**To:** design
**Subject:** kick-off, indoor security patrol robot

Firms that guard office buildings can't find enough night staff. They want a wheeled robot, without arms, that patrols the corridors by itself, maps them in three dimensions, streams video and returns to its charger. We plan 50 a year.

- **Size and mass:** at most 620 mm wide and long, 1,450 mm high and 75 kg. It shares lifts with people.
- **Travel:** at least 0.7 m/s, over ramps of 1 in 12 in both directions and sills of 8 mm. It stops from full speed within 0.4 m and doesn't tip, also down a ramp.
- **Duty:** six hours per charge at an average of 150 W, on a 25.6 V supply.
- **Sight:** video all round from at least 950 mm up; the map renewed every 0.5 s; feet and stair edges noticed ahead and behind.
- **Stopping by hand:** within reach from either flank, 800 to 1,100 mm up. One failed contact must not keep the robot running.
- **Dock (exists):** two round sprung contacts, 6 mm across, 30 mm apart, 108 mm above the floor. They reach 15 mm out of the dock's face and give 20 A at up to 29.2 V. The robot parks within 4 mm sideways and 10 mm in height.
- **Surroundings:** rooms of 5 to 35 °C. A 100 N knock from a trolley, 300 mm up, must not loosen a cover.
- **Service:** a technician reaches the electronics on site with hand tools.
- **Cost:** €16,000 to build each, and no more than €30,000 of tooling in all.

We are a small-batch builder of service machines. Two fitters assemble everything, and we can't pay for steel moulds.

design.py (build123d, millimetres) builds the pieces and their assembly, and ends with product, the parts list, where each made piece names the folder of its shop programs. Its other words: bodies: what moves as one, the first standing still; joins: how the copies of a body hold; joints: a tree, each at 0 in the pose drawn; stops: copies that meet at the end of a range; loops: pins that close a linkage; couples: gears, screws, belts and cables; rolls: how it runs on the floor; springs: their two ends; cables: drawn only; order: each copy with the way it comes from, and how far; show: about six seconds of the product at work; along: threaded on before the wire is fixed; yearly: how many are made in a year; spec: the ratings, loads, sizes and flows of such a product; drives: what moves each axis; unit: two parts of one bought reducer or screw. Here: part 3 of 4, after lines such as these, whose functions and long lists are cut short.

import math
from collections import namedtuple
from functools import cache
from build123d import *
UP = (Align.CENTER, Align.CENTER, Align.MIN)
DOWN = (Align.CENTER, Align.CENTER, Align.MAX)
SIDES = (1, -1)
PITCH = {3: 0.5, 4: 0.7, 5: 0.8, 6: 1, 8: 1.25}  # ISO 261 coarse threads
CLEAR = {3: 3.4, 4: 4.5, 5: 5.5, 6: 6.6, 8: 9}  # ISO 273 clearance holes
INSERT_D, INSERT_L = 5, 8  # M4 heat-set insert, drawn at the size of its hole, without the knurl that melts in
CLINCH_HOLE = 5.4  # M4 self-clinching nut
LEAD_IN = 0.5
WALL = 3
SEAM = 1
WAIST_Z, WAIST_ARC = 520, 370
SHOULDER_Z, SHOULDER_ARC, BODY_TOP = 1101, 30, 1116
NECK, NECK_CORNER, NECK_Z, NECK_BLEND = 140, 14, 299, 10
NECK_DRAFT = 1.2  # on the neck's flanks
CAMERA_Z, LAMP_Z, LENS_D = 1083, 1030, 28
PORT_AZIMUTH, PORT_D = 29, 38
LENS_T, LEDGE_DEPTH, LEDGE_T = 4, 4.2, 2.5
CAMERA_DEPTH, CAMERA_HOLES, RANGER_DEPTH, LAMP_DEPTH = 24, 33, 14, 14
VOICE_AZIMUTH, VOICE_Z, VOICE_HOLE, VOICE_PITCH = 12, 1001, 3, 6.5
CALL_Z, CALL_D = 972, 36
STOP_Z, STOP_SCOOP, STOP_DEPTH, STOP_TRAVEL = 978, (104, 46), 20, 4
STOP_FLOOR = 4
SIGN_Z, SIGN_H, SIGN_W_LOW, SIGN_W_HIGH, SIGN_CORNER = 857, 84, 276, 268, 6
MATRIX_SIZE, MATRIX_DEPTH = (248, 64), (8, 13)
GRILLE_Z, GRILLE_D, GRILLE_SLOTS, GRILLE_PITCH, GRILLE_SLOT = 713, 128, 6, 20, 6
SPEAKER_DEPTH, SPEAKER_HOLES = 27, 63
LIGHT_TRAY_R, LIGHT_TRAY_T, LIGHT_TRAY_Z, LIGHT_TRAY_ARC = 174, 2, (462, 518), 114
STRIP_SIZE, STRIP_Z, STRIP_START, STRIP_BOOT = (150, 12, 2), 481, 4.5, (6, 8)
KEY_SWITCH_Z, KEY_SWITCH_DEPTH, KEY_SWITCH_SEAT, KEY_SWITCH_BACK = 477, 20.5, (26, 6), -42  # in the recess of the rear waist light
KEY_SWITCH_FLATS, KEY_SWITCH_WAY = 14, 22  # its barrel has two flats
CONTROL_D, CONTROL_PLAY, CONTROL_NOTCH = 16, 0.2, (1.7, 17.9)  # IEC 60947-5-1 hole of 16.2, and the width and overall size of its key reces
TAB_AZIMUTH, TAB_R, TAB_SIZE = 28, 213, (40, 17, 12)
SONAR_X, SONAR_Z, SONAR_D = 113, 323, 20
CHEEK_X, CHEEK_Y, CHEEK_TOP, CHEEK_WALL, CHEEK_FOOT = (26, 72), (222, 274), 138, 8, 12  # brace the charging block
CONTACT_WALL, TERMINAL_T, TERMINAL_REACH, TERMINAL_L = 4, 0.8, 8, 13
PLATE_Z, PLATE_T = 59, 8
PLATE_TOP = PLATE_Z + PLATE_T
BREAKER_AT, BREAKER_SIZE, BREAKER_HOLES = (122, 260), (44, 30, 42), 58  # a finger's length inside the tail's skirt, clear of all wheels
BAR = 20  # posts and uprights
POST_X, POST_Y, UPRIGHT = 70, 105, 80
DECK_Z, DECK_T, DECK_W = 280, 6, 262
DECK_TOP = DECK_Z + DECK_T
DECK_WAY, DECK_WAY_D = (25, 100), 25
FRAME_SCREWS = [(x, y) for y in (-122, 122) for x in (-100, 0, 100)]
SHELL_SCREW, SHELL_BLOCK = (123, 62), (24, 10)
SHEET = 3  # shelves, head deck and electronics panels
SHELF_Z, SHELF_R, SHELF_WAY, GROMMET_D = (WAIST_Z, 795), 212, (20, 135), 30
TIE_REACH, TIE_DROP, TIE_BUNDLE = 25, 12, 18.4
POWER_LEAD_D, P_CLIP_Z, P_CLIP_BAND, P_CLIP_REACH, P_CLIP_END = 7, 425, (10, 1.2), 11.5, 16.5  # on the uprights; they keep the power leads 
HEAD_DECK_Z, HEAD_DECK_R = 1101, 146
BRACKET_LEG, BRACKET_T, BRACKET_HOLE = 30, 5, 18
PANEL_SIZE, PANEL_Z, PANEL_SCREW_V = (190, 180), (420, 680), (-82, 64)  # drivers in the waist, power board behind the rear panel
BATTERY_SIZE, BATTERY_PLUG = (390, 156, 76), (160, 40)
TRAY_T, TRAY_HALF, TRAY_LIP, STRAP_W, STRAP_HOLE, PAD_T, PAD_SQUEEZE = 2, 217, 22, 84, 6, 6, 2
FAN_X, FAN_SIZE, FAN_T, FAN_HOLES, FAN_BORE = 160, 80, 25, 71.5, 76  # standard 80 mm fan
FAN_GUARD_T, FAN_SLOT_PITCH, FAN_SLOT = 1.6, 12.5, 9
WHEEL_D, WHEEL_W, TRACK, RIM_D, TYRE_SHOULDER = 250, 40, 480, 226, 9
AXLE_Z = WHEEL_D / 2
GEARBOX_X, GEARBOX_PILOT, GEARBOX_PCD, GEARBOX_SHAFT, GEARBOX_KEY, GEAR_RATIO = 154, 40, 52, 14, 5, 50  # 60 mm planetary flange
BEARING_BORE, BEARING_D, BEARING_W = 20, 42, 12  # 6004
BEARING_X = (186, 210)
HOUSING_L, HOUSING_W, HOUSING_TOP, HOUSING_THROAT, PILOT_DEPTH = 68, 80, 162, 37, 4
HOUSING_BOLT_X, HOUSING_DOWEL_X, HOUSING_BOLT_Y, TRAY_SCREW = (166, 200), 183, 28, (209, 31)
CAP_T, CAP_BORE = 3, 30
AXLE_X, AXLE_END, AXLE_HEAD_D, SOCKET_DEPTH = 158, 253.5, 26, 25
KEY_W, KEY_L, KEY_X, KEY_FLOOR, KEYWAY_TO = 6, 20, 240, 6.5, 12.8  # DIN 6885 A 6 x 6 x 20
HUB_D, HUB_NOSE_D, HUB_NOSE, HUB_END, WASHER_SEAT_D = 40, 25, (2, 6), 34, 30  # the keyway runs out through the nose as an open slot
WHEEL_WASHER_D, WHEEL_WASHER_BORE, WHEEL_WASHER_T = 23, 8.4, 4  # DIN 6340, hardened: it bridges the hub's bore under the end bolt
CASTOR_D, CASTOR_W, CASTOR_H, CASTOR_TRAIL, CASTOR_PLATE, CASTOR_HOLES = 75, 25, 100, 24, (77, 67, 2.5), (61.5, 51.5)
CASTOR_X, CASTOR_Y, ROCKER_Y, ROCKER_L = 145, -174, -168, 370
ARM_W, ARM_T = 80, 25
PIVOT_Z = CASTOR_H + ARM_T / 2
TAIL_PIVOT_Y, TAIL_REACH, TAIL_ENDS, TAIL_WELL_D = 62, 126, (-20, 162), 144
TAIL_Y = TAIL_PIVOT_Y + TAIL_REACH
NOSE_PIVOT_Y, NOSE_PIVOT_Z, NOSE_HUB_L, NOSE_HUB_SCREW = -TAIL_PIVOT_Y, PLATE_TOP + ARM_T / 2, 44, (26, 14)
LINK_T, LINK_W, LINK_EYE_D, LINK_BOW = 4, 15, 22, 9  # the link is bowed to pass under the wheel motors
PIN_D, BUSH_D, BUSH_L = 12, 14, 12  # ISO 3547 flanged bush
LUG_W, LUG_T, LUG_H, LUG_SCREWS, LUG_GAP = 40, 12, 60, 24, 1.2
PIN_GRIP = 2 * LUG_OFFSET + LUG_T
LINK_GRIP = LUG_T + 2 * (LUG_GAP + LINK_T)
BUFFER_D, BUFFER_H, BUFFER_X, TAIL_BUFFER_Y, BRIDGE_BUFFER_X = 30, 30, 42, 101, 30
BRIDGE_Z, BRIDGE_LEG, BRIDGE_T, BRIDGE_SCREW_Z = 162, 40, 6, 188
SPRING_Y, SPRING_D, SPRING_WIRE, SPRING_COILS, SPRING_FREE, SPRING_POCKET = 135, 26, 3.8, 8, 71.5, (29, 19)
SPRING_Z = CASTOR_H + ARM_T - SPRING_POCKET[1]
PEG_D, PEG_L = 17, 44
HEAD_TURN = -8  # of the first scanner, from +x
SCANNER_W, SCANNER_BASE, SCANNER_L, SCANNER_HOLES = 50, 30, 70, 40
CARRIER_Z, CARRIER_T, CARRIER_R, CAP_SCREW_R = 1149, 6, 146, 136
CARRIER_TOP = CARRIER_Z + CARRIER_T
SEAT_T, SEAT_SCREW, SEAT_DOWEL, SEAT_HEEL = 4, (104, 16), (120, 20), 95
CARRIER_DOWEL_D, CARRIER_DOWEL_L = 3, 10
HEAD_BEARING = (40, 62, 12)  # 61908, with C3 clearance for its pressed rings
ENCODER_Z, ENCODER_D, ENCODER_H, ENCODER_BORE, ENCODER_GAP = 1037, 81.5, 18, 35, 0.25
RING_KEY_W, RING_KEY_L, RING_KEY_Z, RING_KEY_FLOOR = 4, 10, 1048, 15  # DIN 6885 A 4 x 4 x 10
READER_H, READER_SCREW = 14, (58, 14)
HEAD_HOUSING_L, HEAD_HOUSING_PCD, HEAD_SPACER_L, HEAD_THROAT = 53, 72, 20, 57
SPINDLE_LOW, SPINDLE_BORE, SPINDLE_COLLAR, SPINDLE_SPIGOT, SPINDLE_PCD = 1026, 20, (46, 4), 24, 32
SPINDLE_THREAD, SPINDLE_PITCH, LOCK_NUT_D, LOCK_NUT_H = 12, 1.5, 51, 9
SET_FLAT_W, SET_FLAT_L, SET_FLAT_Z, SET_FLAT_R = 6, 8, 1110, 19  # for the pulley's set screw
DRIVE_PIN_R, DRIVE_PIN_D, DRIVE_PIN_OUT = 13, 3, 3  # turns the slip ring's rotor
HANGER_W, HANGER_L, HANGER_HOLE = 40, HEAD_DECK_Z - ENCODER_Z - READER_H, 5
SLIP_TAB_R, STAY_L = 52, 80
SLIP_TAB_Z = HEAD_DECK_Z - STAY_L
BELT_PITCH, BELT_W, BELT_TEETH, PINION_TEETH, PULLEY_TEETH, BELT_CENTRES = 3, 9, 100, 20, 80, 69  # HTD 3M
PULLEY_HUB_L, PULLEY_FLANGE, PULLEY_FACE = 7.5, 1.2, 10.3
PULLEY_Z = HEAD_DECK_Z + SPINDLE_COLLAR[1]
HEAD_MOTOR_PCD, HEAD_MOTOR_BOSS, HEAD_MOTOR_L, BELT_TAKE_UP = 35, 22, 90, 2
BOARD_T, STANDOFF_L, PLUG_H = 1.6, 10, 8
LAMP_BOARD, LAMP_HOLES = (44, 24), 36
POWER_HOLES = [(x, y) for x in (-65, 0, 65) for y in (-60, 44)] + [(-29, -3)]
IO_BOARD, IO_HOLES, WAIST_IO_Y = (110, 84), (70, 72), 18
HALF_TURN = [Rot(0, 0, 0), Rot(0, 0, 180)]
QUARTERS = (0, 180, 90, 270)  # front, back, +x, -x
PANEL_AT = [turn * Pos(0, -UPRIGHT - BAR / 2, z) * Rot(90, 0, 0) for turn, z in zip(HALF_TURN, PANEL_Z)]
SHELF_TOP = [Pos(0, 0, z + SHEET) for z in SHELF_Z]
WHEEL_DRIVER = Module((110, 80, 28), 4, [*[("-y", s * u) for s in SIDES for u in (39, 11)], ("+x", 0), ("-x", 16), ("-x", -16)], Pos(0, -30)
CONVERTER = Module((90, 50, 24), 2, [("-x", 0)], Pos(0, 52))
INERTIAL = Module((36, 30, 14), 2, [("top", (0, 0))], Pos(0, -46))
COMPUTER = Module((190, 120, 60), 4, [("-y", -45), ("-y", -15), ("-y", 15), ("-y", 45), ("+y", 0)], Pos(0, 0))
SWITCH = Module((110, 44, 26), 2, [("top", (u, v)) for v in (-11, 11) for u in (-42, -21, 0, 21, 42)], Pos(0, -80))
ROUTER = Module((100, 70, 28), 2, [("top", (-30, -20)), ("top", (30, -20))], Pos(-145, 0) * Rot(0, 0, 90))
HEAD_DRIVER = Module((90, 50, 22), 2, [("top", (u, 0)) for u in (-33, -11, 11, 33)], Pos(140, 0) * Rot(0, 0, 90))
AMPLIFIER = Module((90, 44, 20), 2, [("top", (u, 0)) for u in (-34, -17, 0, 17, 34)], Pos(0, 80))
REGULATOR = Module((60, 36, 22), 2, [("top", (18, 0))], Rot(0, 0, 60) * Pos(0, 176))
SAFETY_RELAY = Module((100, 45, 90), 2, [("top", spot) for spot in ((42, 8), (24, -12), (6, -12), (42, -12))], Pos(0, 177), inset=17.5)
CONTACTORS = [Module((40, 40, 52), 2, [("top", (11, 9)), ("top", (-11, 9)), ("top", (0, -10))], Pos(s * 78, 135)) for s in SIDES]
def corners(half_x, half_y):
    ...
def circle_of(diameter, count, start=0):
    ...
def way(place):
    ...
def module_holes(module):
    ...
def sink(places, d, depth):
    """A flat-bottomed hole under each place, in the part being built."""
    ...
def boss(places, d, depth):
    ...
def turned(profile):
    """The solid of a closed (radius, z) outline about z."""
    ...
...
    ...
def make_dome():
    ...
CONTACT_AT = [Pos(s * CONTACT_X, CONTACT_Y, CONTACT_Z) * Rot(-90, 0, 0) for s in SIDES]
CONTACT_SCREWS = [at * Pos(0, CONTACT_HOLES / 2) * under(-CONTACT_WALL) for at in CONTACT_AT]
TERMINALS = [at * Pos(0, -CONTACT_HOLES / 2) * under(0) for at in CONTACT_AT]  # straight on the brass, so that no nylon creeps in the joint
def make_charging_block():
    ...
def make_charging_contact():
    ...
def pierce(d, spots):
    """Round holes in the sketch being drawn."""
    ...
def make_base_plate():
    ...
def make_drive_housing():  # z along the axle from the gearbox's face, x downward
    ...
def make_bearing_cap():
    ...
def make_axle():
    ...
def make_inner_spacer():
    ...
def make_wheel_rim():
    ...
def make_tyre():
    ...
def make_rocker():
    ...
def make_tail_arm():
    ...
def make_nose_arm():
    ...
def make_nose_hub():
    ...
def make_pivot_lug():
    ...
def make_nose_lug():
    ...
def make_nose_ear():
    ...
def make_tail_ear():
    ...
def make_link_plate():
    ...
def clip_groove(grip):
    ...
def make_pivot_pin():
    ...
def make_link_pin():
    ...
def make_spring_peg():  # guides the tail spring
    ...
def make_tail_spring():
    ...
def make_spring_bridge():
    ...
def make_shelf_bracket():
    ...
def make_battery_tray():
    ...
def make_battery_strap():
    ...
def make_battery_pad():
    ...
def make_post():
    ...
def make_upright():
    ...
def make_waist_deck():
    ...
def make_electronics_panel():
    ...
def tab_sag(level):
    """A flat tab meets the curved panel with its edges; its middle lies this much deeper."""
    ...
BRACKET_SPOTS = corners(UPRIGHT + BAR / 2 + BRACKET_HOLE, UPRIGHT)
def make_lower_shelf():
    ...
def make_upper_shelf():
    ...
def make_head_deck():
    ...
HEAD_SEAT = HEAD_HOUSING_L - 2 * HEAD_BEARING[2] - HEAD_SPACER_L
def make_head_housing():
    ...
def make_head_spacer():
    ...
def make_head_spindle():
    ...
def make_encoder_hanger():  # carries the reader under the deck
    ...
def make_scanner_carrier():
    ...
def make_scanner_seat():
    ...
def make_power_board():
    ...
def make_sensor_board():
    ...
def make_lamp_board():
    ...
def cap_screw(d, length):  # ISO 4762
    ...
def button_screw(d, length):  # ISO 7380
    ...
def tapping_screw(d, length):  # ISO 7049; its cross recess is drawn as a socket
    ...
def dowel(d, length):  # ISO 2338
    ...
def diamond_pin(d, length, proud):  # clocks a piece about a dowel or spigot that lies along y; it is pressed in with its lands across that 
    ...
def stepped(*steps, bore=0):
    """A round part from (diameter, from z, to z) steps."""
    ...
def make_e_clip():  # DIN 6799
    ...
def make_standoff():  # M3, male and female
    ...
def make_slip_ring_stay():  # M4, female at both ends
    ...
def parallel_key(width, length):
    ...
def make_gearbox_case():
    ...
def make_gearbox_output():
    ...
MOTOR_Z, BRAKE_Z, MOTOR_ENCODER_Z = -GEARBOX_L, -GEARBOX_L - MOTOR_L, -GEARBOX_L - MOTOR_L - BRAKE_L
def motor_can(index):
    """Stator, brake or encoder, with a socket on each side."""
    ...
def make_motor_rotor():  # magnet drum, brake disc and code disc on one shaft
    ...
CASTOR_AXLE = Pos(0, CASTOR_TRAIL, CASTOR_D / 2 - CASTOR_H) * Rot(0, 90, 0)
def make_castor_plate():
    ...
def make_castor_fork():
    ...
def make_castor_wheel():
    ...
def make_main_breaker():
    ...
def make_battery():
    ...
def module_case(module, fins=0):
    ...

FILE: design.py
def make_fan_frame():
    with BuildPart() as frame:
        with BuildSketch():
            RectangleRounded(FAN_SIZE, FAN_SIZE, 4)
            pierce(FAN_BORE, [(0, 0)])
            pierce(4.3, corners(FAN_HOLES / 2, FAN_HOLES / 2))
        extrude(amount=FAN_T)
        with BuildSketch():
            Circle(17.5)
            Rectangle(FAN_SIZE, 4)
            Rectangle(4, FAN_SIZE)
        extrude(amount=3)
    return frame.part


def make_fan_rotor():
    with BuildPart() as rotor:
        boss([top(FAN_T - 1)], 35, FAN_T - 4)
        with Locations(top(14)), PolarLocations(25, 7):
            Box(22, 18, 1.2, rotation=(50, 0, 0))
    return rotor.part


def make_fan_guard():  # its round wires are drawn square
    eyes = corners(FAN_HOLES / 2, FAN_HOLES / 2)
    with BuildPart() as guard:
        with BuildSketch():
            for radius in range(FAN_BORE // 2, 7, -7):
                Circle(radius)
                Circle(radius - FAN_GUARD_T, mode=Mode.SUBTRACT)
            for s in SIDES:
                Rectangle(FAN_HOLES * math.sqrt(2), 2 * FAN_GUARD_T, rotation=45 * s)
            with Locations(*eyes):
                Circle(4)
            pierce(4, eyes)
        extrude(amount=FAN_GUARD_T)
    return guard.part


def make_cable_tie():  # hangs under a plate, round the bundle that rises through a grommet
    with BuildPart() as tie:
        with BuildSketch(Plane.XZ):
            Polygon((TIE_REACH + 5, 0), (TIE_REACH - 6, 0), (TIE_REACH - 6, 4 - TIE_DROP), (0, 4 - TIE_DROP), (0, -TIE_DROP),
                    (TIE_REACH - 3.5, -TIE_DROP), (TIE_REACH - 3.5, -SHEET), (TIE_REACH + 5, -SHEET), align=None)
        extrude(amount=5, both=True)
        boss([top(4 - TIE_DROP)], TIE_BUNDLE + 2.4, 4)
        Hole(TIE_BUNDLE / 2)
        sink([Pos(TIE_REACH, 0)], CLEAR[3], SHEET)
    return tie.part


P_CLIP_EYE = Pos(0, -P_CLIP_REACH, POWER_LEAD_D / 2 + P_CLIP_BAND[1])


def make_lead_clip():  # drawn closed, about its screw
    width, band = P_CLIP_BAND
    with BuildPart() as clip:
        with BuildSketch(Plane.YZ):
            with Locations((-P_CLIP_REACH, 0)):
                Rectangle(P_CLIP_END, 2 * band, align=Align.MIN)
            with Locations((-P_CLIP_REACH, P_CLIP_EYE.position.Z)):
                Circle(POWER_LEAD_D / 2 + band)
                Circle(POWER_LEAD_D / 2, mode=Mode.SUBTRACT)
        extrude(amount=width / 2, both=True)
        Hole(CLEAR[3] / 2)
    return clip.part


TERMINAL_MOUTH = Pos(0, TERMINAL_REACH, TERMINAL_L)


def make_ring_terminal():
    with BuildPart() as terminal:
        with BuildSketch():
            Circle(4.25)
            Rectangle(4, TERMINAL_REACH, align=(Align.CENTER, Align.MIN))
            pierce(4.3, [(0, 0)])
        extrude(amount=TERMINAL_T)
        boss([TERMINAL_MOUTH], 4.9, TERMINAL_L)
    return terminal.part


def make_camera():
    return sensor_module((38, 28), (18, 14), CAMERA_DEPTH - LEDGE_DEPTH - 1)


def make_range_sensor():
    return sensor_module((38, 22), (20, 16), RANGER_DEPTH - LEDGE_DEPTH - 1)


SENSOR_PLUG = under(-BOARD_T - PLUG_H)


def sensor_module(board, barrel, reach):
    with BuildPart() as module:
        Box(*board, BOARD_T, align=DOWN)
        add(stepped((barrel[0], 0, reach / 2), (barrel[1], reach / 2, reach)))
        Box(12, 8, BOARD_T + PLUG_H, align=DOWN)
        sink([Pos(s * CAMERA_HOLES / 2, 0) for s in SIDES], 2.5, BOARD_T)
    return module.part


def make_led_matrix():
    with BuildPart() as matrix:
        add(forward(patch(MATRIX_SIZE[0], SIGN_Z - MATRIX_SIZE[1] / 2, SIGN_Z + MATRIX_SIZE[1] / 2, 1), MATRIX_DEPTH[1]))
        add(body(WAIST_Z, SHOULDER_Z, MATRIX_DEPTH[0]), mode=Mode.INTERSECT)
    return matrix.part


def make_led_strip():  # tape and LEDs drawn as one band
    _, width, high = STRIP_SIZE
    with BuildPart() as strip:
        add(curved_band(LIGHT_TRAY_R, high, -width / 2, width / 2, STRIP_ARC))
        boss([STRIP_BOOT_AT], STRIP_BOOT[0], STRIP_BOOT[1] + high / 2)
    return strip.part


def make_floor_sensor():
    with BuildPart() as sensor:
        Box(*TAB_SIZE, align=DOWN)
        fillet(sensor.edges().filter_by(Axis.Y).group_by(Axis.Z)[0], 5)
        sink([top(0)], 3, 7)
    return sensor.part


SONAR_BACK = -20


def make_sonar():
    with BuildPart() as sonar:
        add(stepped((SONAR_D + 3, 0, 3), (SONAR_D, -8, 0), (14, SONAR_BACK, -8)))
        fillet(sonar.edges().group_by(Axis.Z)[-1], 2.5)
    return sonar.part


def make_loudspeaker():  # its flange lies on the baffle at z = 0, the sound goes to +z
    with BuildPart() as speaker:
        with BuildSketch():
            RectangleRounded(78, 78, 7)
            pierce(4, corners(SPEAKER_HOLES / 2, SPEAKER_HOLES / 2))
            pierce(70, [(0, 0)])
        extrude(amount=-1.5)
        add(turned([(35, 0), (36, -1.5), (22, -20), (25, -20), (25, -34), (0, -34), (0, -9), (10, -13)]))
    return speaker.part


def make_call_button():  # plunger and body drawn as one
    with BuildPart() as button:
        add(stepped((CALL_D, 0, 6), (22, -14, 0), (18, -30, -14)))
        chamfer(button.edges().group_by(Axis.Z)[-1], 1.5)
        add(top(5) * ring(26, 21, 1), mode=Mode.SUBTRACT)  # light ring
    return button.part


STOP_BACK, STOP_RISE = -34, 27


def make_stop_body():
    with BuildPart() as switch:
        add(stepped((20, 0, 5), (CONTROL_D, -10, 0), (15, STOP_BACK, -10)))
        extrude(stop_barrel_section(), amount=LEAD_IN - STOP_FLOOR)
        sink([top(5)], 11.2, 7)
        sink([top(-2)], 13.2, 3 + STOP_TRAVEL)
    return switch.part


def make_stop_head():
    with BuildPart() as mushroom:
        add(stepped((32, 11, STOP_RISE), (11, -2, 11), (13, -5, -2)))
        fillet(mushroom.edges().group_by(Axis.Z)[-1], 7)
    return mushroom.part


def make_key_switch():  # barrel and body drawn as one, with the key out
    with BuildPart() as switch:
        add(stepped((19, 0, 3), (KEY_SWITCH_FLATS - LEAD_IN, KEY_SWITCH_BACK, 0)))
        extrude(key_barrel_section(), amount=-14)
        chamfer(switch.edges().group_by(Axis.Z)[-1], 1)
        Box(2, 8, 12, mode=Mode.SUBTRACT)
    return switch.part


PANEL_NUT_D = 16  # thread, major diameter
PANEL_NUT_PITCH = 1  # thread pitch
PANEL_NUT_AF = 19  # width across flats
PANEL_NUT_T = 2.5  # thickness


def make_panel_nut_nut():
    r, c = PANEL_NUT_D / 2, 0.2 * PANEL_NUT_PITCH  # thread drawn at its major diameter, with a small lead-in
    rise = 0.052 * PANEL_NUT_AF  # the corners are turned off at 30 degrees on the outer face
    with BuildPart() as nut:
        with BuildSketch(Plane.XZ):
            with BuildLine():
                Polyline((r + c, 0), (0.58 * PANEL_NUT_AF, 0), (0.58 * PANEL_NUT_AF, PANEL_NUT_T - rise), (0.49 * PANEL_NUT_AF, PANEL_NUT_T), (r + c, PANEL_NUT_T), (r, PANEL_NUT_T - c), (r, c), close=True)
            make_face()
        revolve(axis=Axis.Z)
        with BuildSketch():
            RegularPolygon(PANEL_NUT_AF / 2, 6, major_radius=False)
        extrude(amount=PANEL_NUT_T, mode=Mode.INTERSECT)
    return nut.part


def head_bearing_ring(outer):  # the balls are drawn as one ring with the outer race
    bore, d, width = HEAD_BEARING
    with BuildPart() as race:
        add(ring(d, 47.2, width) if outer else ring(47, bore, width))
        with Locations(top(width / 2)):
            Torus((bore + d) / 4, 3.2 if outer else 3.25, mode=Mode.ADD if outer else Mode.SUBTRACT)
    return race.part


def make_lock_nut():  # KMK 7: three grub screws press its own insert onto the thread
    with BuildPart() as nut:
        add(ring(LOCK_NUT_D, ENCODER_BORE, LOCK_NUT_H))
        with PolarLocations(LOCK_NUT_D / 2, 4):
            Box(4, 5, LOCK_NUT_H, align=UP, mode=Mode.SUBTRACT)
        sink([turn * Rot(0, 0, 45) * face_x(LOCK_NUT_D / 2) * Pos(0, LOCK_NUT_H / 2) for turn in THIRDS], 3, 3)
    return nut.part


def make_encoder_ring():
    with BuildPart() as encoder:
        add(stepped((ENCODER_D, 0, 10), (55, 10, ENCODER_H), bore=ENCODER_BORE))
        Box(RING_KEY_FLOOR + RING_KEY_W + 0.3, RING_KEY_W, ENCODER_H, align=(Align.MIN, Align.CENTER, Align.MIN), mode=Mode.SUBTRACT)
    return encoder.part


def pitch_radius(teeth):
    return teeth * BELT_PITCH / (2 * math.pi)


def set_screw_at(radius):
    return Pos(radius, 0, PULLEY_HUB_L / 2) * Rot(0, 90, 0)


def timing_pulley(teeth, hub, bore):
    tip, length = pitch_radius(teeth) - 0.38, PULLEY_HUB_L + 2 * PULLEY_FLANGE + PULLEY_FACE
    with BuildPart() as pulley:
        with BuildSketch(Plane.XY.offset(PULLEY_HUB_L + PULLEY_FLANGE)):
            Circle(tip)
            with PolarLocations(tip - 0.3, teeth):
                Circle(0.95, mode=Mode.SUBTRACT)
        extrude(amount=PULLEY_FACE)
        boss([top(PULLEY_HUB_L)], hub, PULLEY_HUB_L)
        boss([top(PULLEY_HUB_L + PULLEY_FLANGE), top(length)], 2 * tip + 4, PULLEY_FLANGE)
        Hole(bore / 2)
        sink([set_screw_at(hub / 2)], 4, hub / 2)
    return pulley.part


def make_timing_belt():  # teeth left off
    lean = math.asin((pitch_radius(PULLEY_TEETH) - pitch_radius(PINION_TEETH)) / BELT_CENTRES)
    with BuildPart() as belt:
        for off, mode in ((0.8, Mode.ADD), (-0.38, Mode.SUBTRACT)):
            big, small = pitch_radius(PULLEY_TEETH) + off, pitch_radius(PINION_TEETH) + off
            a, b = (big * math.sin(lean), big * math.cos(lean)), (BELT_CENTRES + small * math.sin(lean), small * math.cos(lean))
            with BuildSketch():
                with BuildLine():
                    Line(a, b)
                    ThreePointArc(b, (BELT_CENTRES + small, 0), (b[0], -b[1]))
                    Line((b[0], -b[1]), (a[0], -a[1]))
                    ThreePointArc((a[0], -a[1]), (-big, 0), a)
                make_face()
            extrude(amount=BELT_W / 2, both=True, mode=mode)
    return belt.part


def make_head_motor():
    with BuildPart() as motor:
        add(stepped((HEAD_MOTOR_BOSS, 0, 2), (42, -40, 0), (41, -HEAD_MOTOR_L, -40)))
        sink([top(2)], 8.1, 14)
        sink([top(-11.9)], 20.2, 8.2)
        sink([Pos(x - BELT_CENTRES, y) for x, y in HEAD_MOTOR_SPOTS], 3, 7)
    return motor.part


def make_head_motor_shaft():
    with BuildPart() as shaft:
        add(stepped((20, -20, -12), (8, -12, 22)))
        with Locations((3, 0, 4)):
            Box(2, 8, 18, align=(Align.MIN, Align.CENTER, Align.MIN), mode=Mode.SUBTRACT)
    return shaft.part


READER_PLUG = Pos(ENCODER_D / 2 + 29, 0, 5) * Rot(0, 90, 0)


def make_encoder_reader():
    with BuildPart() as reader:
        with Locations((ENCODER_D / 2 + ENCODER_GAP, 0, 0)):
            Box(25, 35, READER_H, align=(Align.MIN, Align.CENTER, Align.MIN))
        boss([READER_PLUG], 7, 4)
        screws = [Pos(READER_SCREW[0], s * READER_SCREW[1]) * under(0) for s in SIDES]
        sink(screws, CLEAR[3], READER_H)
        sink(screws, 6, 3.5)
    return reader.part


SLIP_LOW, SLIP_NOSE = -52, 16


def make_slip_ring_case():
    tab = SLIP_TAB_Z - SPINDLE_LOW
    with BuildPart() as case:
        boss([top(tab)], 45, tab - SLIP_LOW)
        with BuildSketch(Plane.XY.offset(tab)):
            with Locations((0, SLIP_TAB_R / 2)):
                SlotCenterToCenter(SLIP_TAB_R, 12, rotation=90)
            pierce(CLEAR[4], [(0, SLIP_TAB_R)])
        extrude(amount=-1.5)
        sink([top(tab)], 16.2, 6)
        sink([top(tab - 5.9)], 30.2, 34.2)
    return case.part


def make_slip_ring_rotor():
    with BuildPart() as rotor:
        add(stepped((SPINDLE_BORE - 0.1, 0, SLIP_NOSE), (36, -DRIVE_PIN_OUT, 0), (16, -11, -DRIVE_PIN_OUT), (30, -45, -11)))
        sink([Pos(0, DRIVE_PIN_R)], DRIVE_PIN_D + 0.1, DRIVE_PIN_OUT)
    return rotor.part


SCANNER_PLUG = under(-PLUG_H)


def make_laser_scanner():
    with BuildPart() as scanner:
        Box(SCANNER_W, SCANNER_W, SCANNER_BASE, align=UP)
        fillet(scanner.edges().filter_by(Axis.Z), 6)
        add(turned([(0, SCANNER_BASE), (24, SCANNER_BASE), (24, 38), (20.5, 40), (23, 61), (24.5, 62), (24.5, SCANNER_L - 2), (22.5, SCANNER_L), (0, SCANNER_L)]))
        boss([top(0)], 11, PLUG_H)
        sink(screw_pair(Rot(0, 0, 90), SCANNER_HOLES), 3, 7)
    return scanner.part


# ---- Where the copies stand


def spread(frames, *places):
    return [frame * place for frame in frames for place in places]


def at_spots(spots, z, upward=False):
    """Places at spots of a level; screws there point down, or up."""
    return [Pos(x, y) * (under(z) if upward else top(z)) for x, y in spots]


def placed(shape, places):
    return [place * shape for place in places]


def on_axles(*stations):
    return spread(HALF_TURN, *[Pos(x, 0, AXLE_Z) * Rot(0, 90, 0) for x in stations])


def on_panels(z, depth, azimuths=QUARTERS):
    return [on_body(a, z, depth) for a in azimuths]


RIM_X = (TRACK - WHEEL_W) / 2
TRAY_TOP = HOUSING_TOP + TRAY_T
CASTORS = [Pos(CASTOR_X, CASTOR_Y, CASTOR_H), Pos(-CASTOR_X, CASTOR_Y, CASTOR_H), Pos(0, TAIL_Y, CASTOR_H)]
TAIL_AT, NOSE_AT = Pos(0, TAIL_PIVOT_Y, PIVOT_Z), Pos(0, NOSE_PIVOT_Y, NOSE_PIVOT_Z)
PIVOTS = [Pos(0, ROCKER_Y, PIVOT_Z) * Rot(-90, 0, 90), *spread([TAIL_AT, NOSE_AT], Rot(0, 90, 0))]
LINK_AT = Plane(LINK_PINS[0].position, LINK_RUN, (1, 0, 0)).location
BUSHES = spread(PIVOTS, top(ARM_W / 2), under(-ARM_W / 2)) + spread(LINK_PINS, top(LUG_T / 2))
CLIPS = [at * top(clip_groove(grip)[0] - grip / 2) for pins, grip in ((PIVOTS, PIN_GRIP), ([LINK_PINS[0], LINK_PINS[1] * HALF_TURN[1]], LINK_GRIP)) for at in pins]
KEY_SWITCH_AT = HALF_TURN[1] * KEY_SEAT_AT
BROWS = [Rot(0, 0, a) * CAMERA_AT for a in QUARTERS]
FLANKS = [Rot(0, 0, a) for a in QUARTERS[2:]]
PORTS = (PORT_AZIMUTH, -PORT_AZIMUTH)
STOPS = spread(FLANKS, STOP_AT)
SONARS = spread(HALF_TURN, *SONAR_AT)
FLOOR_SENSORS = spread(HALF_TURN, *TAB_AT)
LAMPS, STRIPS = on_panels(LAMP_Z, LAMP_DEPTH), spread(HALF_TURN, *STRIP_AT)
CAMERAS, RANGERS = spread(BROWS, top(-CAMERA_DEPTH)), on_panels(CAMERA_Z, RANGER_DEPTH, PORTS)
CALL_AT, SPEAKER_AT = on_body(0, CALL_Z, LEDGE_DEPTH), on_body(180, GRILLE_Z, SPEAKER_DEPTH)
VOICE_AT = on_panels(VOICE_Z, LEDGE_DEPTH + LEDGE_T, (VOICE_AZIMUTH, -VOICE_AZIMUTH))
COVER_SCREWS = [(level, at) for level in range(3) for at in cover_screws(level, SCREWED_PANELS[level])]
LIGHT_SCREWS = spread(HALF_TURN, *[hole.at for hole in WAIST_SHELL_BORES])
SHELL_BLOCKS = spread(HALF_TURN, *[Pos(s * SHELL_SCREW[0], -SHELL_SCREW[1], NECK_Z + SEAM) * Rot(0, 0, 90 - s * (90 + NECK_DRAFT)) for s in SIDES])
FANS = spread(HALF_TURN, Pos(FAN_X, 0, WAIST_Z) * Rot(180, 0, 0))  # they blow upward
TIES = [Pos(x, y, z) * Rot(0, 0, -math.copysign(90, y)) for z, spot in ((DECK_Z, DECK_WAY), (SHELF_Z[1], SHELF_WAY)) for x, y in corners(*spot)]
LEAD_CLIPS = spread(HALF_TURN, *[face_x(UPRIGHT + BAR / 2 + STANDOFF_L) * Pos(-s * UPRIGHT, P_CLIP_Z) for s in SIDES])
POWER_AT = PANEL_AT[1] * top(SHEET + STANDOFF_L)
SENSOR_BOARDS = [Pos(0, WAIST_IO_Y, DECK_TOP + STANDOFF_L), SHELF_TOP[1] * top(STANDOFF_L)]
STANDOFFS = spread([POWER_AT], *at_spots(POWER_HOLES, 0)) + spread(SENSOR_BOARDS, *at_spots(IO_SPOTS, 0))
MODULES = {"Wheel driver-1": (WHEEL_DRIVER, PANEL_AT[0] * top(SHEET)), "Converter-1": (CONVERTER, PANEL_AT[0] * top(SHEET)),
           "Inertial sensor-1": (INERTIAL, top(DECK_TOP)), "Computer-1": (COMPUTER, SHELF_TOP[0]), "Network hub-1": (SWITCH, SHELF_TOP[1]),
           "Radio router-1": (ROUTER, SHELF_TOP[1]), "Head driver-1": (HEAD_DRIVER, SHELF_TOP[1]), "Amplifier-1": (AMPLIFIER, SHELF_TOP[1]),
           "Safety relay-1": (SAFETY_RELAY, SHELF_TOP[0]), "Contactor-1": (CONTACTORS[0], SHELF_TOP[0]), "Contactor-2": (CONTACTORS[1], SHELF_TOP[0]),
           "Regulator-1": (REGULATOR, SHELF_TOP[0])}
MODULE_AT = {name: plate * module.at for name, (module, plate) in MODULES.items()}
MODULE_SCREWS = [(name, MODULE_AT[name] * Pos(*spot, 2)) for name, (module, _) in MODULES.items() for spot in module_holes(module)]
HEAD = Rot(0, 0, HEAD_TURN)
HEAD_THIRDS = spread([HEAD], *THIRDS)
SCANNERS = spread(HEAD_THIRDS, SCANNER_AT)
HEAD_DECK_TOP = HEAD_DECK_Z + SHEET
HEAD_BEARINGS = [top(HEAD_DECK_Z - HEAD_HOUSING_L + HEAD_SEAT), top(HEAD_DECK_Z - HEAD_BEARING[2])]
HEAD_MOTOR_AT = Pos(BELT_CENTRES, 0, HEAD_DECK_Z)
PINION_AT = Pos(BELT_CENTRES, 0, PULLEY_Z)
PINION_HUB, PULLEY_HUB = 17, 54
READER_AT, SLIP_AT = HALF_TURN[1] * top(ENCODER_Z), HALF_TURN[1] * top(SPINDLE_LOW)

if __name__ == "__main__":
    assembly = Compound(children=[
        top(PLATE_Z) * make_base_plate(),  # Base plate-1
        *placed(make_drive_housing(), on_axles(GEARBOX_X)),  # Drive housing
        *placed(dowel(6, 16), at_spots(HOUSING_DOWELS[::2], PLATE_Z)),  # Housing dowel
        *placed(diamond_pin(6, 16, PLATE_T), at_spots(HOUSING_DOWELS[1::2], PLATE_Z + 16, True)),  # Housing diamond pin
        *placed(cap_screw(8, 20), at_spots(HOUSING_BOLTS, PLATE_Z, True)),  # Housing bolt
        *placed(ring(BEARING_D, 27.2, BEARING_W), on_axles(*BEARING_X)),  # Wheel bearing outer ring
        *placed(ring(27, BEARING_BORE, BEARING_W), on_axles(*BEARING_X)),  # Wheel bearing inner ring
        *placed(make_inner_spacer(), on_axles(BEARING_X[0] + BEARING_W)),  # Inner spacer
        *placed(make_axle(), on_axles(AXLE_X)),  # Axle
        *placed(make_bearing_cap(), on_axles(GEARBOX_X + HOUSING_L)),  # Bearing cap
        *placed(make_gearbox_case(), on_axles(GEARBOX_X)),  # Gearbox case
        *placed(make_gearbox_output(), on_axles(GEARBOX_X)),  # Gearbox output
        *placed(motor_can(0), on_axles(GEARBOX_X + MOTOR_Z)),  # Wheel motor stator
        *placed(make_motor_rotor(), on_axles(GEARBOX_X)),  # Wheel motor rotor
        *placed(motor_can(1), on_axles(GEARBOX_X + BRAKE_Z)),  # Wheel motor brake
        *placed(motor_can(2), on_axles(GEARBOX_X + MOTOR_ENCODER_Z)),  # Wheel motor encoder
        *placed(cap_screw(5, 80), spread(on_axles(GEARBOX_X), *at_spots(circle_of(GEARBOX_PCD, 4, 45), HOUSING_L + CAP_T))),  # Gearbox screw
        *placed(parallel_key(KEY_W, KEY_L), spread(on_axles(KEY_X), Pos(KEY_FLOOR, 0))),  # Wheel key
        *placed(make_wheel_rim(), on_axles(RIM_X)),  # Wheel rim
        *placed(make_tyre(), on_axles(RIM_X)),  # Tyre
        *placed(ring(WHEEL_WASHER_D, WHEEL_WASHER_BORE, WHEEL_WASHER_T), on_axles(RIM_X + HUB_END)),  # Wheel washer
        *placed(cap_screw(8, 16), on_axles(RIM_X + HUB_END + WHEEL_WASHER_T)),  # Wheel bolt
        *placed(make_pivot_lug(), LUG_AT[:4]),  # Pivot lug
        *placed(make_nose_lug(), LUG_AT[4:]),  # Nose lug
        *placed(cap_screw(6, 20), at_spots(LUG_SPOTS, PLATE_Z, True)),  # Lug screw
        Pos(0, ROCKER_Y, PIVOT_Z) * make_rocker(),  # Rocker-1
        TAIL_AT * make_tail_arm(),  # Tail arm-1
        top(PLATE_Z) * make_nose_arm(),  # Nose arm-1
        NOSE_AT * make_nose_hub(),  # Nose hub-1
        *placed(cap_screw(6, 20), spread([Pos(0, NOSE_PIVOT_Y)], *at_spots(corners(*NOSE_HUB_SCREW), PLATE_Z, True))),  # Hub screw
        NOSE_AT * top(ARM_T / 2) * Rot(0, 0, 90) * make_nose_ear(),  # Nose ear-1
        *placed(cap_screw(6, 45), spread([Pos(0, NOSE_PIVOT_Y)], *at_spots(EAR_SPOTS, PLATE_Z, True))),  # Nose ear screw
        TAIL_AT * under(-ARM_T / 2) * Rot(0, 0, -90) * make_tail_ear(),  # Tail ear-1
        *placed(cap_screw(6, 40), spread([TAIL_AT], *at_spots(EAR_SPOTS, ARM_T / 2))),  # Tail ear screw
        *placed(make_link_plate(), spread([LINK_AT], top(LINK_GRIP / 2 - LINK_T), top(-LINK_GRIP / 2))),  # Link plate

        *placed(stepped((20, 0, 1), (BUSH_D, 1 - BUSH_L, 0), bore=PIN_D), BUSHES),  # Pivot bush
        *placed(ring(18, PIN_D, 1), spread(LINK_PINS, under(-LUG_T / 2))),  # Link shim
        *placed(make_pivot_pin(), spread(PIVOTS, top(-PIN_GRIP / 2))),  # Pivot pin
        *placed(make_link_pin(), spread(LINK_PINS, top(-LINK_GRIP / 2))),  # Link pin
        *placed(make_e_clip(), CLIPS),  # Pivot clip
        *placed(stepped((BUFFER_D, 0, BUFFER_H), (8, -10, 0)), at_spots(BUFFER_SPOTS, PLATE_TOP) + at_spots(BRIDGE_BUFFER_SPOTS, BRIDGE_Z, True)),  # Rubber buffer
        *placed(make_castor_plate(), CASTORS),  # Castor plate
        *placed(make_castor_fork(), CASTORS),  # Castor fork
        *placed(make_castor_wheel(), spread(CASTORS, CASTOR_AXLE)),  # Castor wheel
        *placed(button_screw(8, 16), spread(CASTORS, *at_spots(CASTOR_SPOTS, -CASTOR_PLATE[2], True))),  # Castor bolt
        Pos(0, SPRING_Y, SPRING_Z) * make_tail_spring(),  # Tail spring-1
        Pos(0, SPRING_Y, BRIDGE_Z - PEG_L) * make_spring_peg(),  # Spring peg-1
        Pos(0, BRIDGE_Y, BRIDGE_Z) * make_spring_bridge(),  # Spring bridge-1
        Pos(0, SPRING_Y, BRIDGE_Z + BRIDGE_T) * cap_screw(6, 16),  # Bridge screw-1
        *[Pos(s * POST_X, BRIDGE_Y + BRIDGE_T, BRIDGE_SCREW_Z) * Rot(-90, 0, 0) * cap_screw(6, 16) for s in SIDES],  # Bridge screw
        Location() * make_charging_block(),  # Charging block-1
        *placed(ring(18, 6.4, 1.6), at_spots(DOCK_SPOTS, PLATE_TOP + CHEEK_FOOT)),  # Block washer
        *placed(cap_screw(6, 20), at_spots(DOCK_SPOTS, PLATE_TOP + CHEEK_FOOT + 1.6)),  # Block bolt
        *placed(make_charging_contact(), CONTACT_AT),  # Charging contact
        *placed(cap_screw(4, 8), CONTACT_SCREWS),  # Contact screw
        *placed(make_ring_terminal(), TERMINALS),  # Ring terminal
        *placed(ring(7.6, 4.1, 0.9), spread(TERMINALS, top(TERMINAL_T))),  # Terminal washer
        *placed(cap_screw(4, 6), spread(TERMINALS, top(TERMINAL_T + 0.9))),  # Terminal screw
        *placed(stepped((INSERT_D, -INSERT_L, 0), bore=4), at_spots(FOOT_SPOTS, PLATE_TOP, True)),  # Threaded insert
        *placed(cap_screw(4, 16), at_spots(FOOT_SPOTS, PLATE_Z, True)),  # Foot screw
        Pos(*BREAKER_AT, PLATE_TOP) * make_main_breaker(),  # Main breaker-1
        *placed(cap_screw(4, 8), at_spots(BREAKER_SPOTS, PLATE_TOP + 2)),  # Breaker screw
        top(HOUSING_TOP) * make_battery_tray(),  # Battery tray-1
        top(TRAY_TOP) * make_battery(),  # Battery-1
        top(TRAY_TOP + BATTERY_SIZE[2] - PAD_SQUEEZE) * make_battery_pad(),  # Battery pad-1
        top(TRAY_TOP) * make_battery_strap(),  # Battery strap-1
        *placed(cap_screw(5, 16), at_spots(corners(*TRAY_SCREW), TRAY_TOP + TRAY_T)),  # Tray screw
        *placed(make_post(), at_spots(corners(POST_X, POST_Y), PLATE_TOP)),  # Post
        *placed(cap_screw(8, 20), at_spots(corners(POST_X, POST_Y), PLATE_Z, True) + at_spots(corners(POST_X, POST_Y), DECK_TOP)),  # Post bolt
        top(DECK_Z) * make_waist_deck(),  # Waist deck-1
        *placed(stepped((30, -2, 0), (DECK_WAY_D, 0, DECK_T), (30, DECK_T, DECK_T + 2), bore=21), at_spots(corners(*DECK_WAY), DECK_Z)),  # Deck grommet
        *placed(make_upright(), spread(HALF_TURN, *[Pos(UPRIGHT, s * UPRIGHT, DECK_TOP) for s in SIDES])),  # Upright
        *placed(cap_screw(8, 20), at_spots(corners(UPRIGHT, UPRIGHT), DECK_Z, True) + at_spots(corners(UPRIGHT, UPRIGHT), HEAD_DECK_TOP)),  # Upright bolt
        *placed(make_shelf_bracket(), [at for z in SHELF_Z for at in spread(HALF_TURN, *[Pos(UPRIGHT + BAR / 2, s * UPRIGHT, z) * Rot(180, 0, 0) for s in SIDES])]),  # Shelf bracket
        *placed(cap_screw(5, 12), [at for z in SHELF_Z for at in spread(HALF_TURN, *[face_x(UPRIGHT + BAR / 2 + BRACKET_T) * Pos(s * UPRIGHT, z - BRACKET_HOLE) for s in SIDES])]),  # Bracket screw
        top(SHELF_Z[0]) * make_lower_shelf(),  # Lower shelf-1
        top(SHELF_Z[1]) * make_upper_shelf(),  # Upper shelf-1
        *placed(cap_screw(5, 8), spread(SHELF_TOP, *at_spots(BRACKET_SPOTS, 0))),  # Shelf screw
        *placed(stepped((37, -SHEET - 2, -SHEET), (GROMMET_D, -SHEET, 0), (37, 0, 2), bore=24), spread(SHELF_TOP, *at_spots(corners(*SHELF_WAY), 0))),  # Grommet
        *placed(make_cable_tie(), TIES),  # Cable tie
        *placed(cap_screw(3, 6), spread(TIES, Pos(TIE_REACH, 0) * under(-SHEET))),  # Tie screw
        *placed(make_lead_clip(), LEAD_CLIPS),  # Lead clip
        *placed(cap_screw(3, 6), spread(LEAD_CLIPS, top(2 * P_CLIP_BAND[1]))),  # Clip screw
        *placed(make_electronics_panel(), PANEL_AT),  # Electronics panel
        *placed(cap_screw(5, 12), spread(PANEL_AT, *[Pos(s * UPRIGHT, v, SHEET) for s in SIDES for v in PANEL_SCREW_V])),  # Panel screw
        POWER_AT * make_power_board(),  # Power board-1
        *placed(make_sensor_board(), SENSOR_BOARDS),  # Sensor board
        *placed(make_standoff(), STANDOFFS + LEAD_CLIPS),  # Standoff
        *placed(cap_screw(3, 6), spread(STANDOFFS, top(BOARD_T))),  # Board screw
        MODULE_AT["Wheel driver-1"] * module_case(WHEEL_DRIVER, fins=13),  # Wheel driver-1
        MODULE_AT["Converter-1"] * module_case(CONVERTER, fins=11),  # Converter-1
        MODULE_AT["Inertial sensor-1"] * module_case(INERTIAL),  # Inertial sensor-1
        MODULE_AT["Computer-1"] * module_case(COMPUTER, fins=22),  # Computer-1
        MODULE_AT["Network hub-1"] * module_case(SWITCH),  # Network hub-1
        MODULE_AT["Radio router-1"] * module_case(ROUTER),  # Radio router-1
        MODULE_AT["Head driver-1"] * module_case(HEAD_DRIVER),  # Head driver-1
        MODULE_AT["Amplifier-1"] * module_case(AMPLIFIER),  # Amplifier-1
        MODULE_AT["Regulator-1"] * module_case(REGULATOR),  # Regulator-1
        MODULE_AT["Safety relay-1"] * module_case(SAFETY_RELAY),  # Safety relay-1
        *placed(module_case(CONTACTORS[0]), [MODULE_AT["Contactor-1"], MODULE_AT["Contactor-2"]]),  # Contactor
        *[at * cap_screw(3, 6) for _, at in MODULE_SCREWS],  # Module screw
        *placed(make_fan_frame(), FANS),  # Fan frame
        *placed(make_fan_rotor(), FANS),  # Fan rotor
        *placed(make_fan_guard(), spread(FANS, top(FAN_T))),  # Fan guard
        *placed(cap_screw(3, 30), at_spots(FAN_SPOTS, WAIST_Z - FAN_T - FAN_GUARD_T, True)),  # Fan screw
        top(HEAD_DECK_Z) * make_head_deck(),  # Head deck-1
        top(HEAD_DECK_Z - HEAD_HOUSING_L) * make_head_housing(),  # Head housing-1
        Pos(*HEAD_DOWELS[0], HEAD_DECK_TOP - 10) * dowel(4, 10),  # Head dowel-1
        Pos(*HEAD_DOWELS[1], HEAD_DECK_TOP - 10) * diamond_pin(4, 10, SHEET),  # Head diamond pin-1
        *placed(cap_screw(4, 12), at_spots(HEAD_SCREWS, HEAD_DECK_TOP)),  # Head housing screw
        *placed(head_bearing_ring(outer=True), HEAD_BEARINGS),  # Head bearing outer ring
        *placed(head_bearing_ring(outer=False), HEAD_BEARINGS),  # Head bearing inner ring
        HEAD_BEARINGS[0] * top(HEAD_BEARING[2]) * make_head_spacer(),  # Head spacer-1
        HEAD * top(SPINDLE_LOW) * make_head_spindle(),  # Head spindle-1
        top(ENCODER_Z + ENCODER_H) * ring(46.5, 40.4, 2),  # Wave washer-1
        HEAD * top(ENCODER_Z) * make_encoder_ring(),  # Encoder ring-1
        HEAD * Pos(RING_KEY_FLOOR, 0, RING_KEY_Z) * parallel_key(RING_KEY_W, RING_KEY_L),  # Encoder key-1
        top(ENCODER_Z - LOCK_NUT_H) * make_lock_nut(),  # Lock nut-1
        Pos(-READER_SCREW[0], 0, HEAD_DECK_Z - HANGER_L) * make_encoder_hanger(),  # Encoder hanger-1
        *placed(cap_screw(4, 10), at_spots(HANGER_SPOTS, HEAD_DECK_TOP)),  # Hanger screw
        READER_AT * make_encoder_reader(),  # Encoder reader-1
        *placed(cap_screw(3, 16), at_spots(HANGER_SPOTS, ENCODER_Z + 3.5, True)),  # Reader screw
        SLIP_AT * make_slip_ring_case(),  # Slip ring case-1
        HEAD * top(SPINDLE_LOW) * make_slip_ring_rotor(),  # Slip ring rotor-1
        HEAD * Pos(0, DRIVE_PIN_R, SPINDLE_LOW - DRIVE_PIN_OUT) * dowel(DRIVE_PIN_D, 10),  # Drive pin-1
        Pos(*STAY_SPOT, SLIP_TAB_Z) * make_slip_ring_stay(),  # Slip ring stay-1
        *placed(cap_screw(4, 10), spread([Pos(*STAY_SPOT)], top(HEAD_DECK_TOP), under(SLIP_TAB_Z - 1.5))),  # Stay screw
        HEAD_MOTOR_AT * make_head_motor(),  # Head motor-1
        HEAD_MOTOR_AT * make_head_motor_shaft(),  # Head motor shaft-1
        *placed(button_screw(3, 8), at_spots(HEAD_MOTOR_SPOTS, HEAD_DECK_TOP)),  # Head motor screw
        PINION_AT * timing_pulley(PINION_TEETH, PINION_HUB, 8),  # Motor pulley-1
        HEAD * top(PULLEY_Z) * timing_pulley(PULLEY_TEETH, PULLEY_HUB, HEAD_BEARING[0]),  # Spindle pulley-1
        *placed(stepped((4, -5, 0)), [PINION_AT * set_screw_at(8), HEAD * top(PULLEY_Z) * set_screw_at(SET_FLAT_R + 5)]),  # Set screw
        top(PULLEY_Z + PULLEY_HUB_L + PULLEY_FLANGE + PULLEY_FACE / 2) * make_timing_belt(),  # Timing belt-1
        HEAD * top(CARRIER_Z) * make_scanner_carrier(),  # Scanner carrier-1
        *placed(cap_screw(3, 12), spread([HEAD], *at_spots(SPINDLE_SPOTS, CARRIER_TOP))),  # Carrier screw
        HEAD * Pos(*SPINDLE_DOWEL[0], CARRIER_Z - 6) * Rot(0, 0, 90) * diamond_pin(CARRIER_DOWEL_D, CARRIER_DOWEL_L, SEAT_T),  # Carrier diamond pin-1
        *placed(dowel(CARRIER_DOWEL_D, CARRIER_DOWEL_L), spread([HEAD], *at_spots(SEAT_DOWELS[::2], CARRIER_Z))),  # Seat dowel
        *placed(diamond_pin(CARRIER_DOWEL_D, CARRIER_DOWEL_L, SEAT_T), spread(HEAD_THIRDS, Pos(*SEAT_DOWELS[1], CARRIER_Z))),  # Seat diamond pin
        *placed(make_scanner_seat(), spread(HEAD_THIRDS, SEAT_AT)),  # Scanner seat
        *placed(cap_screw(4, 10), spread([HEAD], *at_spots(SEAT_SPOTS, CARRIER_Z, True))),  # Seat screw
        *placed(make_laser_scanner(), SCANNERS),  # Laser scanner
        *placed(button_screw(3, 8), spread(SCANNERS, *screw_pair(top(-SEAT_T) * Rot(0, 0, 90), SCANNER_HOLES))),  # Scanner screw
        HEAD * make_head_cap(),  # Head cap-1
        *[HEAD * at * under(-CARRIER_T) * tapping_screw(3.5, 16) for at in CAP_FEET],  # Cap screw
        HEAD * make_dome(),  # Dome-1
        Location() * make_base_cover(),  # Base cover-1
        top(DECK_TOP) * make_neck_frame(),  # Neck frame-1
        *placed(cap_screw(4, 10), at_spots(FRAME_SCREWS, DECK_TOP + WALL)),  # Frame screw
        *placed(make_wheel_cover(), HALF_TURN),  # Wheel cover
        *placed(make_waist_shell(), HALF_TURN),  # Waist shell
        *placed(make_shell_block(), SHELL_BLOCKS),  # Shell block
        *placed(cap_screw(4, 30), spread(SHELL_BLOCKS, top(SHELL_BLOCK[1]))),  # Shell screw
        *placed(make_right_corner_cap(), HALF_TURN),  # Right corner cap
        *placed(make_left_corner_cap(), HALF_TURN),  # Left corner cap
        *placed(make_sonar(), SONARS),  # Ultrasonic sensor
        HALF_TURN[0] * make_waist_diffuser(),  # Waist diffuser-1
        HALF_TURN[1] * make_rear_diffuser(),  # Rear diffuser-1
        KEY_SWITCH_AT * make_key_switch(),  # Key switch-1
        KEY_SWITCH_AT * under(-KEY_SWITCH_SEAT[1]) * make_panel_nut_nut(),  # Key switch nut-1
        *placed(make_light_tray(), HALF_TURN),  # Light tray
        *placed(make_led_strip(), STRIPS),  # LED strip
        *placed(tapping_screw(2.9, 9.5), spread(HALF_TURN, *spread(LIGHT_PILLARS, top(LIGHT_TRAY_T)))),  # Light tray screw
        *placed(tapping_screw(2.2, 9.5), LIGHT_SCREWS),  # Diffuser screw
        *placed(tapping_screw(3.5, 13), at_spots(RAIL_SPOTS, WAIST_Z + SHEET)),  # Rail screw
        *placed(make_floor_sensor(), FLOOR_SENSORS),  # Floor sensor
        *placed(cap_screw(3, 10), spread(FLOOR_SENSORS, top(5))),  # Floor sensor screw
        HALF_TURN[0] * make_front_panel(),  # Front panel-1
        HALF_TURN[1] * make_rear_panel(),  # Rear panel-1
        *placed(make_side_panel(), FLANKS),  # Side panel
        *[at * button_screw(4, 10) for _, at in COVER_SCREWS],  # Cover screw
        *placed(stepped((CLINCH_HOLE, -0.9, 0), (7.9, 0, 2), bore=4), [at * under(-WALL - tab_sag(level) - SHEET) for level, at in COVER_SCREWS]),  # Clinch nut
        *placed(make_panel_tongue(), spread(HALF_TURN, *[Rot(0, 0, s * 43) for s in SIDES])),  # Panel tongue
        *placed(make_sign_frame(), HALF_TURN),  # Sign frame
        *placed(make_sign_tray(), HALF_TURN),  # Sign tray
        *placed(tapping_screw(2.9, 9.5), spread(HALF_TURN, *SIGN_SCREWS)),  # Sign screw
        *placed(make_led_matrix(), HALF_TURN),  # LED matrix
        *placed(make_sign_window(), HALF_TURN),  # Sign window
        Location() * make_front_carrier(),  # Front carrier-1
        *placed(make_camera_carrier(), [Rot(0, 0, a) for a in QUARTERS[1:]]),  # Camera carrier
        *placed(make_camera(), CAMERAS),  # Camera
        *placed(make_range_sensor(), RANGERS),  # Range sensor
        *placed(tapping_screw(2.2, 6.5), spread(CAMERAS + RANGERS, *screw_pair(top(-BOARD_T), CAMERA_HOLES))),  # Camera screw
        *placed(make_lamp_board(), spread(LAMPS, top(-BOARD_T))),  # Lamp board
        *placed(tapping_screw(2.2, 6.5), spread(LAMPS, *screw_pair(top(-BOARD_T), LAMP_HOLES))),  # Lamp screw
        *placed(make_lens(), spread(BROWS, top(-LEDGE_DEPTH))),  # Camera window
        *placed(make_lens(), on_panels(LAMP_Z, LEDGE_DEPTH)),  # Lamp lens
        *placed(make_port_window(), on_panels(CAMERA_Z, LEDGE_DEPTH, PORTS)),  # Port window
        CALL_AT * make_call_button(),  # Call button-1
        CALL_AT * top(-LEDGE_T - 4) * ring(28, 22, 4),  # Call button nut-1
        VOICE_AT[0] * stepped((28, -2.5, 0), (16, -7, -2.5)),  # Intercom speaker-1
        VOICE_AT[1] * stepped((9.7, -7, 0)),  # Microphone-1
        HALF_TURN[1] * make_speaker_mount(),  # Speaker mount-1
        SPEAKER_AT * make_loudspeaker(),  # Loudspeaker-1
        *placed(tapping_screw(3.5, 9.5), spread([SPEAKER_AT], *at_spots(corners(SPEAKER_HOLES / 2, SPEAKER_HOLES / 2), -1.5, True))),  # Speaker screw
        *placed(make_stop_scoop(), FLANKS),  # Stop scoop
        *placed(make_stop_body(), STOPS),  # Stop button body
        *placed(make_stop_head(), STOPS),  # Stop button head
        *placed(ring(20, 16, 4), spread(STOPS, top(-STOP_FLOOR - 4))),  # Stop button nut
    ])


# ---- The product: pieces, joints, cables and order of assembly


def made(name, material, finish, folder=None, **more):
    return {name: {"folder": folder or name.lower().replace(" ", "_"), "material": material, "finish": finish, **more}}


def bought(name, sold_as, material, finish, grams, **more):
    return {name: {"bought": sold_as, "material": material, "finish": finish, "grams": grams, **more}}


def thread(d, start, end, spots=((0, 0),), male=False, pitch=None):
    return [{"male": male, "d": d, "pitch": pitch or PITCH[d], "from": [x, y, start], "to": [x, y, end]} for x, y in spots]


def hub_thread(hub, bore):
    return [{"male": False, "d": 4, "pitch": PITCH[4], "from": [hub / 2, 0, PULLEY_HUB_L / 2], "to": [bore / 2, 0, PULLEY_HUB_L / 2]}]


def copies(name, count, lot=0):
    """The names of a piece's copies, taken in lots of count."""
    return [f"{name}-{lot * count + k + 1}" for k in range(count)]


def put(names, side, travel=60):
    side = way(side) if isinstance(side, Location) else side
    return {"put": [names] if isinstance(names, str) else names, "from": list(side), "travel": travel}


def first(*names):
    return {"put": list(names)}


def group(name, steps, side, travel):
    return [{"group": name, "steps": steps}, put("@" + name, side, travel)]


def hinge(name, on, at, axis, **more):
    return {"name": name, "type": "hinge", "on": on, "moves": name, "at": list(at), "axis": list(axis), **more}


def swing_to(reach, face, stop):
    """Degrees that an arm turns until its face meets a stop; both are heights over the pivot."""
    return round(math.degrees(math.atan2(stop, reach) - math.asin(face / math.hypot(reach, stop))), 1)


WHITE, PAINTED, NAVY, BLACK = "#f2f2ee plastic", "#f2f2ee paint", "#151a30 paint", "black plastic"
ALUMINIUM, SHEET_ALUMINIUM, STEEL = "aluminium 6061-T6", "aluminium 5052-H32", "mild steel S235"
GEARMOTOR = "brushless planetary gear motor 60 mm, 24 V 100 W, 50:1, 13 N m, with spring-applied brake and 1024-line encoder"
HEAD_MOTOR = "brushless planetary gear motor 42 mm, 24 V 20 W, 200 rpm, 0.9 N m"
CASTOR = "swivel castor 75 x 25, black non-marking tread, 100 high, offset 24, plate 77 x 67, 75 kg"
SLIP_RING = "slip ring 45 mm, 12 V 2 A and three channels of 100 Mbit Ethernet"
STOP_BUTTON = "emergency stop button 16 mm, 32 mm head, twist release, 2 NC, with a four-pole socket"
CALL_BUTTON = "push button 22 mm, 36 mm bezel, momentary, lit ring 5 V"
FAN = "axial fan 80 x 80 x 25, 12 V 2 W"
HEAD_BEARING_NAME = "sealed ball bearing 61908-2RS C3, 40 x 62 x 12"
SMALL_DIAMOND_PIN = "diamond locating pin 3 s6 x 10, nose 2.94 x 4.5, hardened and ground"
STANDARD_PARTS = {
    "Housing dowel": "ISO2338 6x16", "Head dowel": "ISO2338 4x10", "Drive pin": "ISO2338 3x10", "Seat dowel": "ISO2338 3x10",
    "Pivot clip": "DIN6799 9", "Threaded insert": "INSERT M4x8", "Clinch nut": "CLINCH M4",
    "Wheel bearing outer ring": "BEARING 6004", "Wheel bearing inner ring": "BEARING 6004",
    "Housing bolt": "ISO4762 M8x20", "Post bolt": "ISO4762 M8x20", "Upright bolt": "ISO4762 M8x20", "Wheel bolt": "ISO4762 M8x16", "Castor bolt": "ISO7380 M8x16",
    "Hub screw": "ISO4762 M6x20", "Nose ear screw": "ISO4762 M6x45", "Tail ear screw": "ISO4762 M6x40", "Block bolt": "ISO4762 M6x20",
    "Lug screw": "ISO4762 M6x20", "Bridge screw": "ISO4762 M6x16", "Gearbox screw": "ISO4762 M5x80", "Tray screw": "ISO4762 M5x16",
    "Bracket screw": "ISO4762 M5x12", "Panel screw": "ISO4762 M5x12", "Shelf screw": "ISO4762 M5x8",
    "Contact screw": "ISO4762 M4x8", "Foot screw": "ISO4762 M4x16", "Breaker screw": "ISO4762 M4x8", "Terminal screw": "ISO4762 M4x6",
    "Module screw": "ISO4762 M3x6", "Tie screw": "ISO4762 M3x6", "Fan screw": "ISO4762 M3x30",
    "Head housing screw": "ISO4762 M4x12", "Seat screw": "ISO4762 M4x10", "Frame screw": "ISO4762 M4x10", "Shell screw": "ISO4762 M4x30",
    "Clip screw": "ISO4762 M3x6", "Set screw": "ISO4026 M4x5", "Board screw": "ISO4762 M3x6", "Carrier screw": "ISO4762 M3x12",
    "Floor sensor screw": "ISO4762 M3x10", "Head motor screw": "ISO7380 M3x8", "Scanner screw": "ISO7380 M3x8",
    "Hanger screw": "ISO4762 M4x10", "Stay screw": "ISO4762 M4x10", "Reader screw": "ISO4762 M3x16",
    "Cap screw": "TAPPING 3.5x16", "Rail screw": "TAPPING 3.5x13", "Speaker screw": "TAPPING 3.5x9.5", "Sign screw": "TAPPING 2.9x9.5",
    "Light tray screw": "TAPPING 2.9x9.5", "Diffuser screw": "TAPPING 2.2x9.5", "Camera screw": "TAPPING 2.2x6.5", "Lamp screw": "TAPPING 2.2x6.5",
}
PIECES = {
    **made("Base cover", "ABS", WHITE),
    **made("Waist shell", "ABS", WHITE),
    **made("Front panel", "ABS", WHITE),
    **made("Rear panel", "ABS", WHITE),
    **made("Side panel", "ABS", WHITE),
    **made("Wheel cover", "PA12", "#14161f paint"),
    **made("Head cap", "PA12", NAVY),
    **made("Dome", "PA12", PAINTED),
    **made("Right corner cap", "PA12", PAINTED),

    **made("Left corner cap", "PA12", PAINTED),
    **made("Stop scoop", "PA12", PAINTED),
    **made("Waist diffuser", "PA12", "#dfe6ff plastic"),
    **made("Rear diffuser", "PA12", "#dfe6ff plastic"),
    **made("Sign window", "acrylic", "#8d8aae plastic"),
    **made("Camera window", "acrylic", "#2b3350 plastic", "lens"),
    **made("Lamp lens", "acrylic", "#ffffff plastic", "lens"),
    **made("Port window", "acrylic", "#1b2233 plastic"),
    **made("Sign frame", "PA12", BLACK),
    **made("Sign tray", "PA12", BLACK),
    **made("Front carrier", "PA12", BLACK),
    **made("Camera carrier", "PA12", BLACK),
    **made("Speaker mount", "PA12", BLACK),
    **made("Charging block", "PA12", BLACK),
    **made("Panel tongue", "PA12", WHITE),
    **made("Neck frame", "PA12", WHITE),
    **made("Shell block", "PA12", WHITE),
    **made("Light tray", "PA12", WHITE),
    **made("Charging contact", "brass C260", "nickel"),
    **made("Base plate", STEEL, "black paint"),
    **made("Battery tray", "steel DC01", "zinc steel"),
    **made("Battery strap", "steel DC01", "zinc steel"),
    **made("Battery pad", "foam", "black rubber"),
    **made("Drive housing", ALUMINIUM, "aluminium"),
    **made("Bearing cap", SHEET_ALUMINIUM, "aluminium"),
    **made("Axle", "steel C45", "blackened steel"),
    **made("Inner spacer", "steel C45", "blackened steel"),
    **made("Wheel rim", ALUMINIUM, "black anodised aluminium"),
    **made("Tyre", "rubber NR", "black rubber"),
    **made("Rocker", ALUMINIUM, "aluminium"),
    **made("Tail arm", ALUMINIUM, "aluminium"),
    **made("Pivot lug", ALUMINIUM, "aluminium"),
    **made("Pivot pin", "steel C45", "blackened steel"),
    **made("Nose arm", STEEL, "black paint"),
    **made("Nose hub", ALUMINIUM, "aluminium"),
    **made("Nose lug", ALUMINIUM, "aluminium"),
    **made("Nose ear", ALUMINIUM, "aluminium"),
    **made("Tail ear", ALUMINIUM, "aluminium"),
    **made("Link plate", STEEL, "blackened steel"),
    **made("Link pin", "steel C45", "blackened steel"),
    **made("Tail spring", "spring steel", "blackened steel"),
    **made("Spring peg", "acetal (POM)", "white plastic"),
    **made("Spring bridge", ALUMINIUM, "aluminium"),
    **made("Post", ALUMINIUM, "aluminium"),
    **made("Upright", ALUMINIUM, "aluminium"),
    **made("Shelf bracket", ALUMINIUM, "aluminium"),
    **made("Waist deck", ALUMINIUM, "aluminium"),
    **made("Lower shelf", SHEET_ALUMINIUM, "aluminium"),
    **made("Upper shelf", SHEET_ALUMINIUM, "aluminium"),
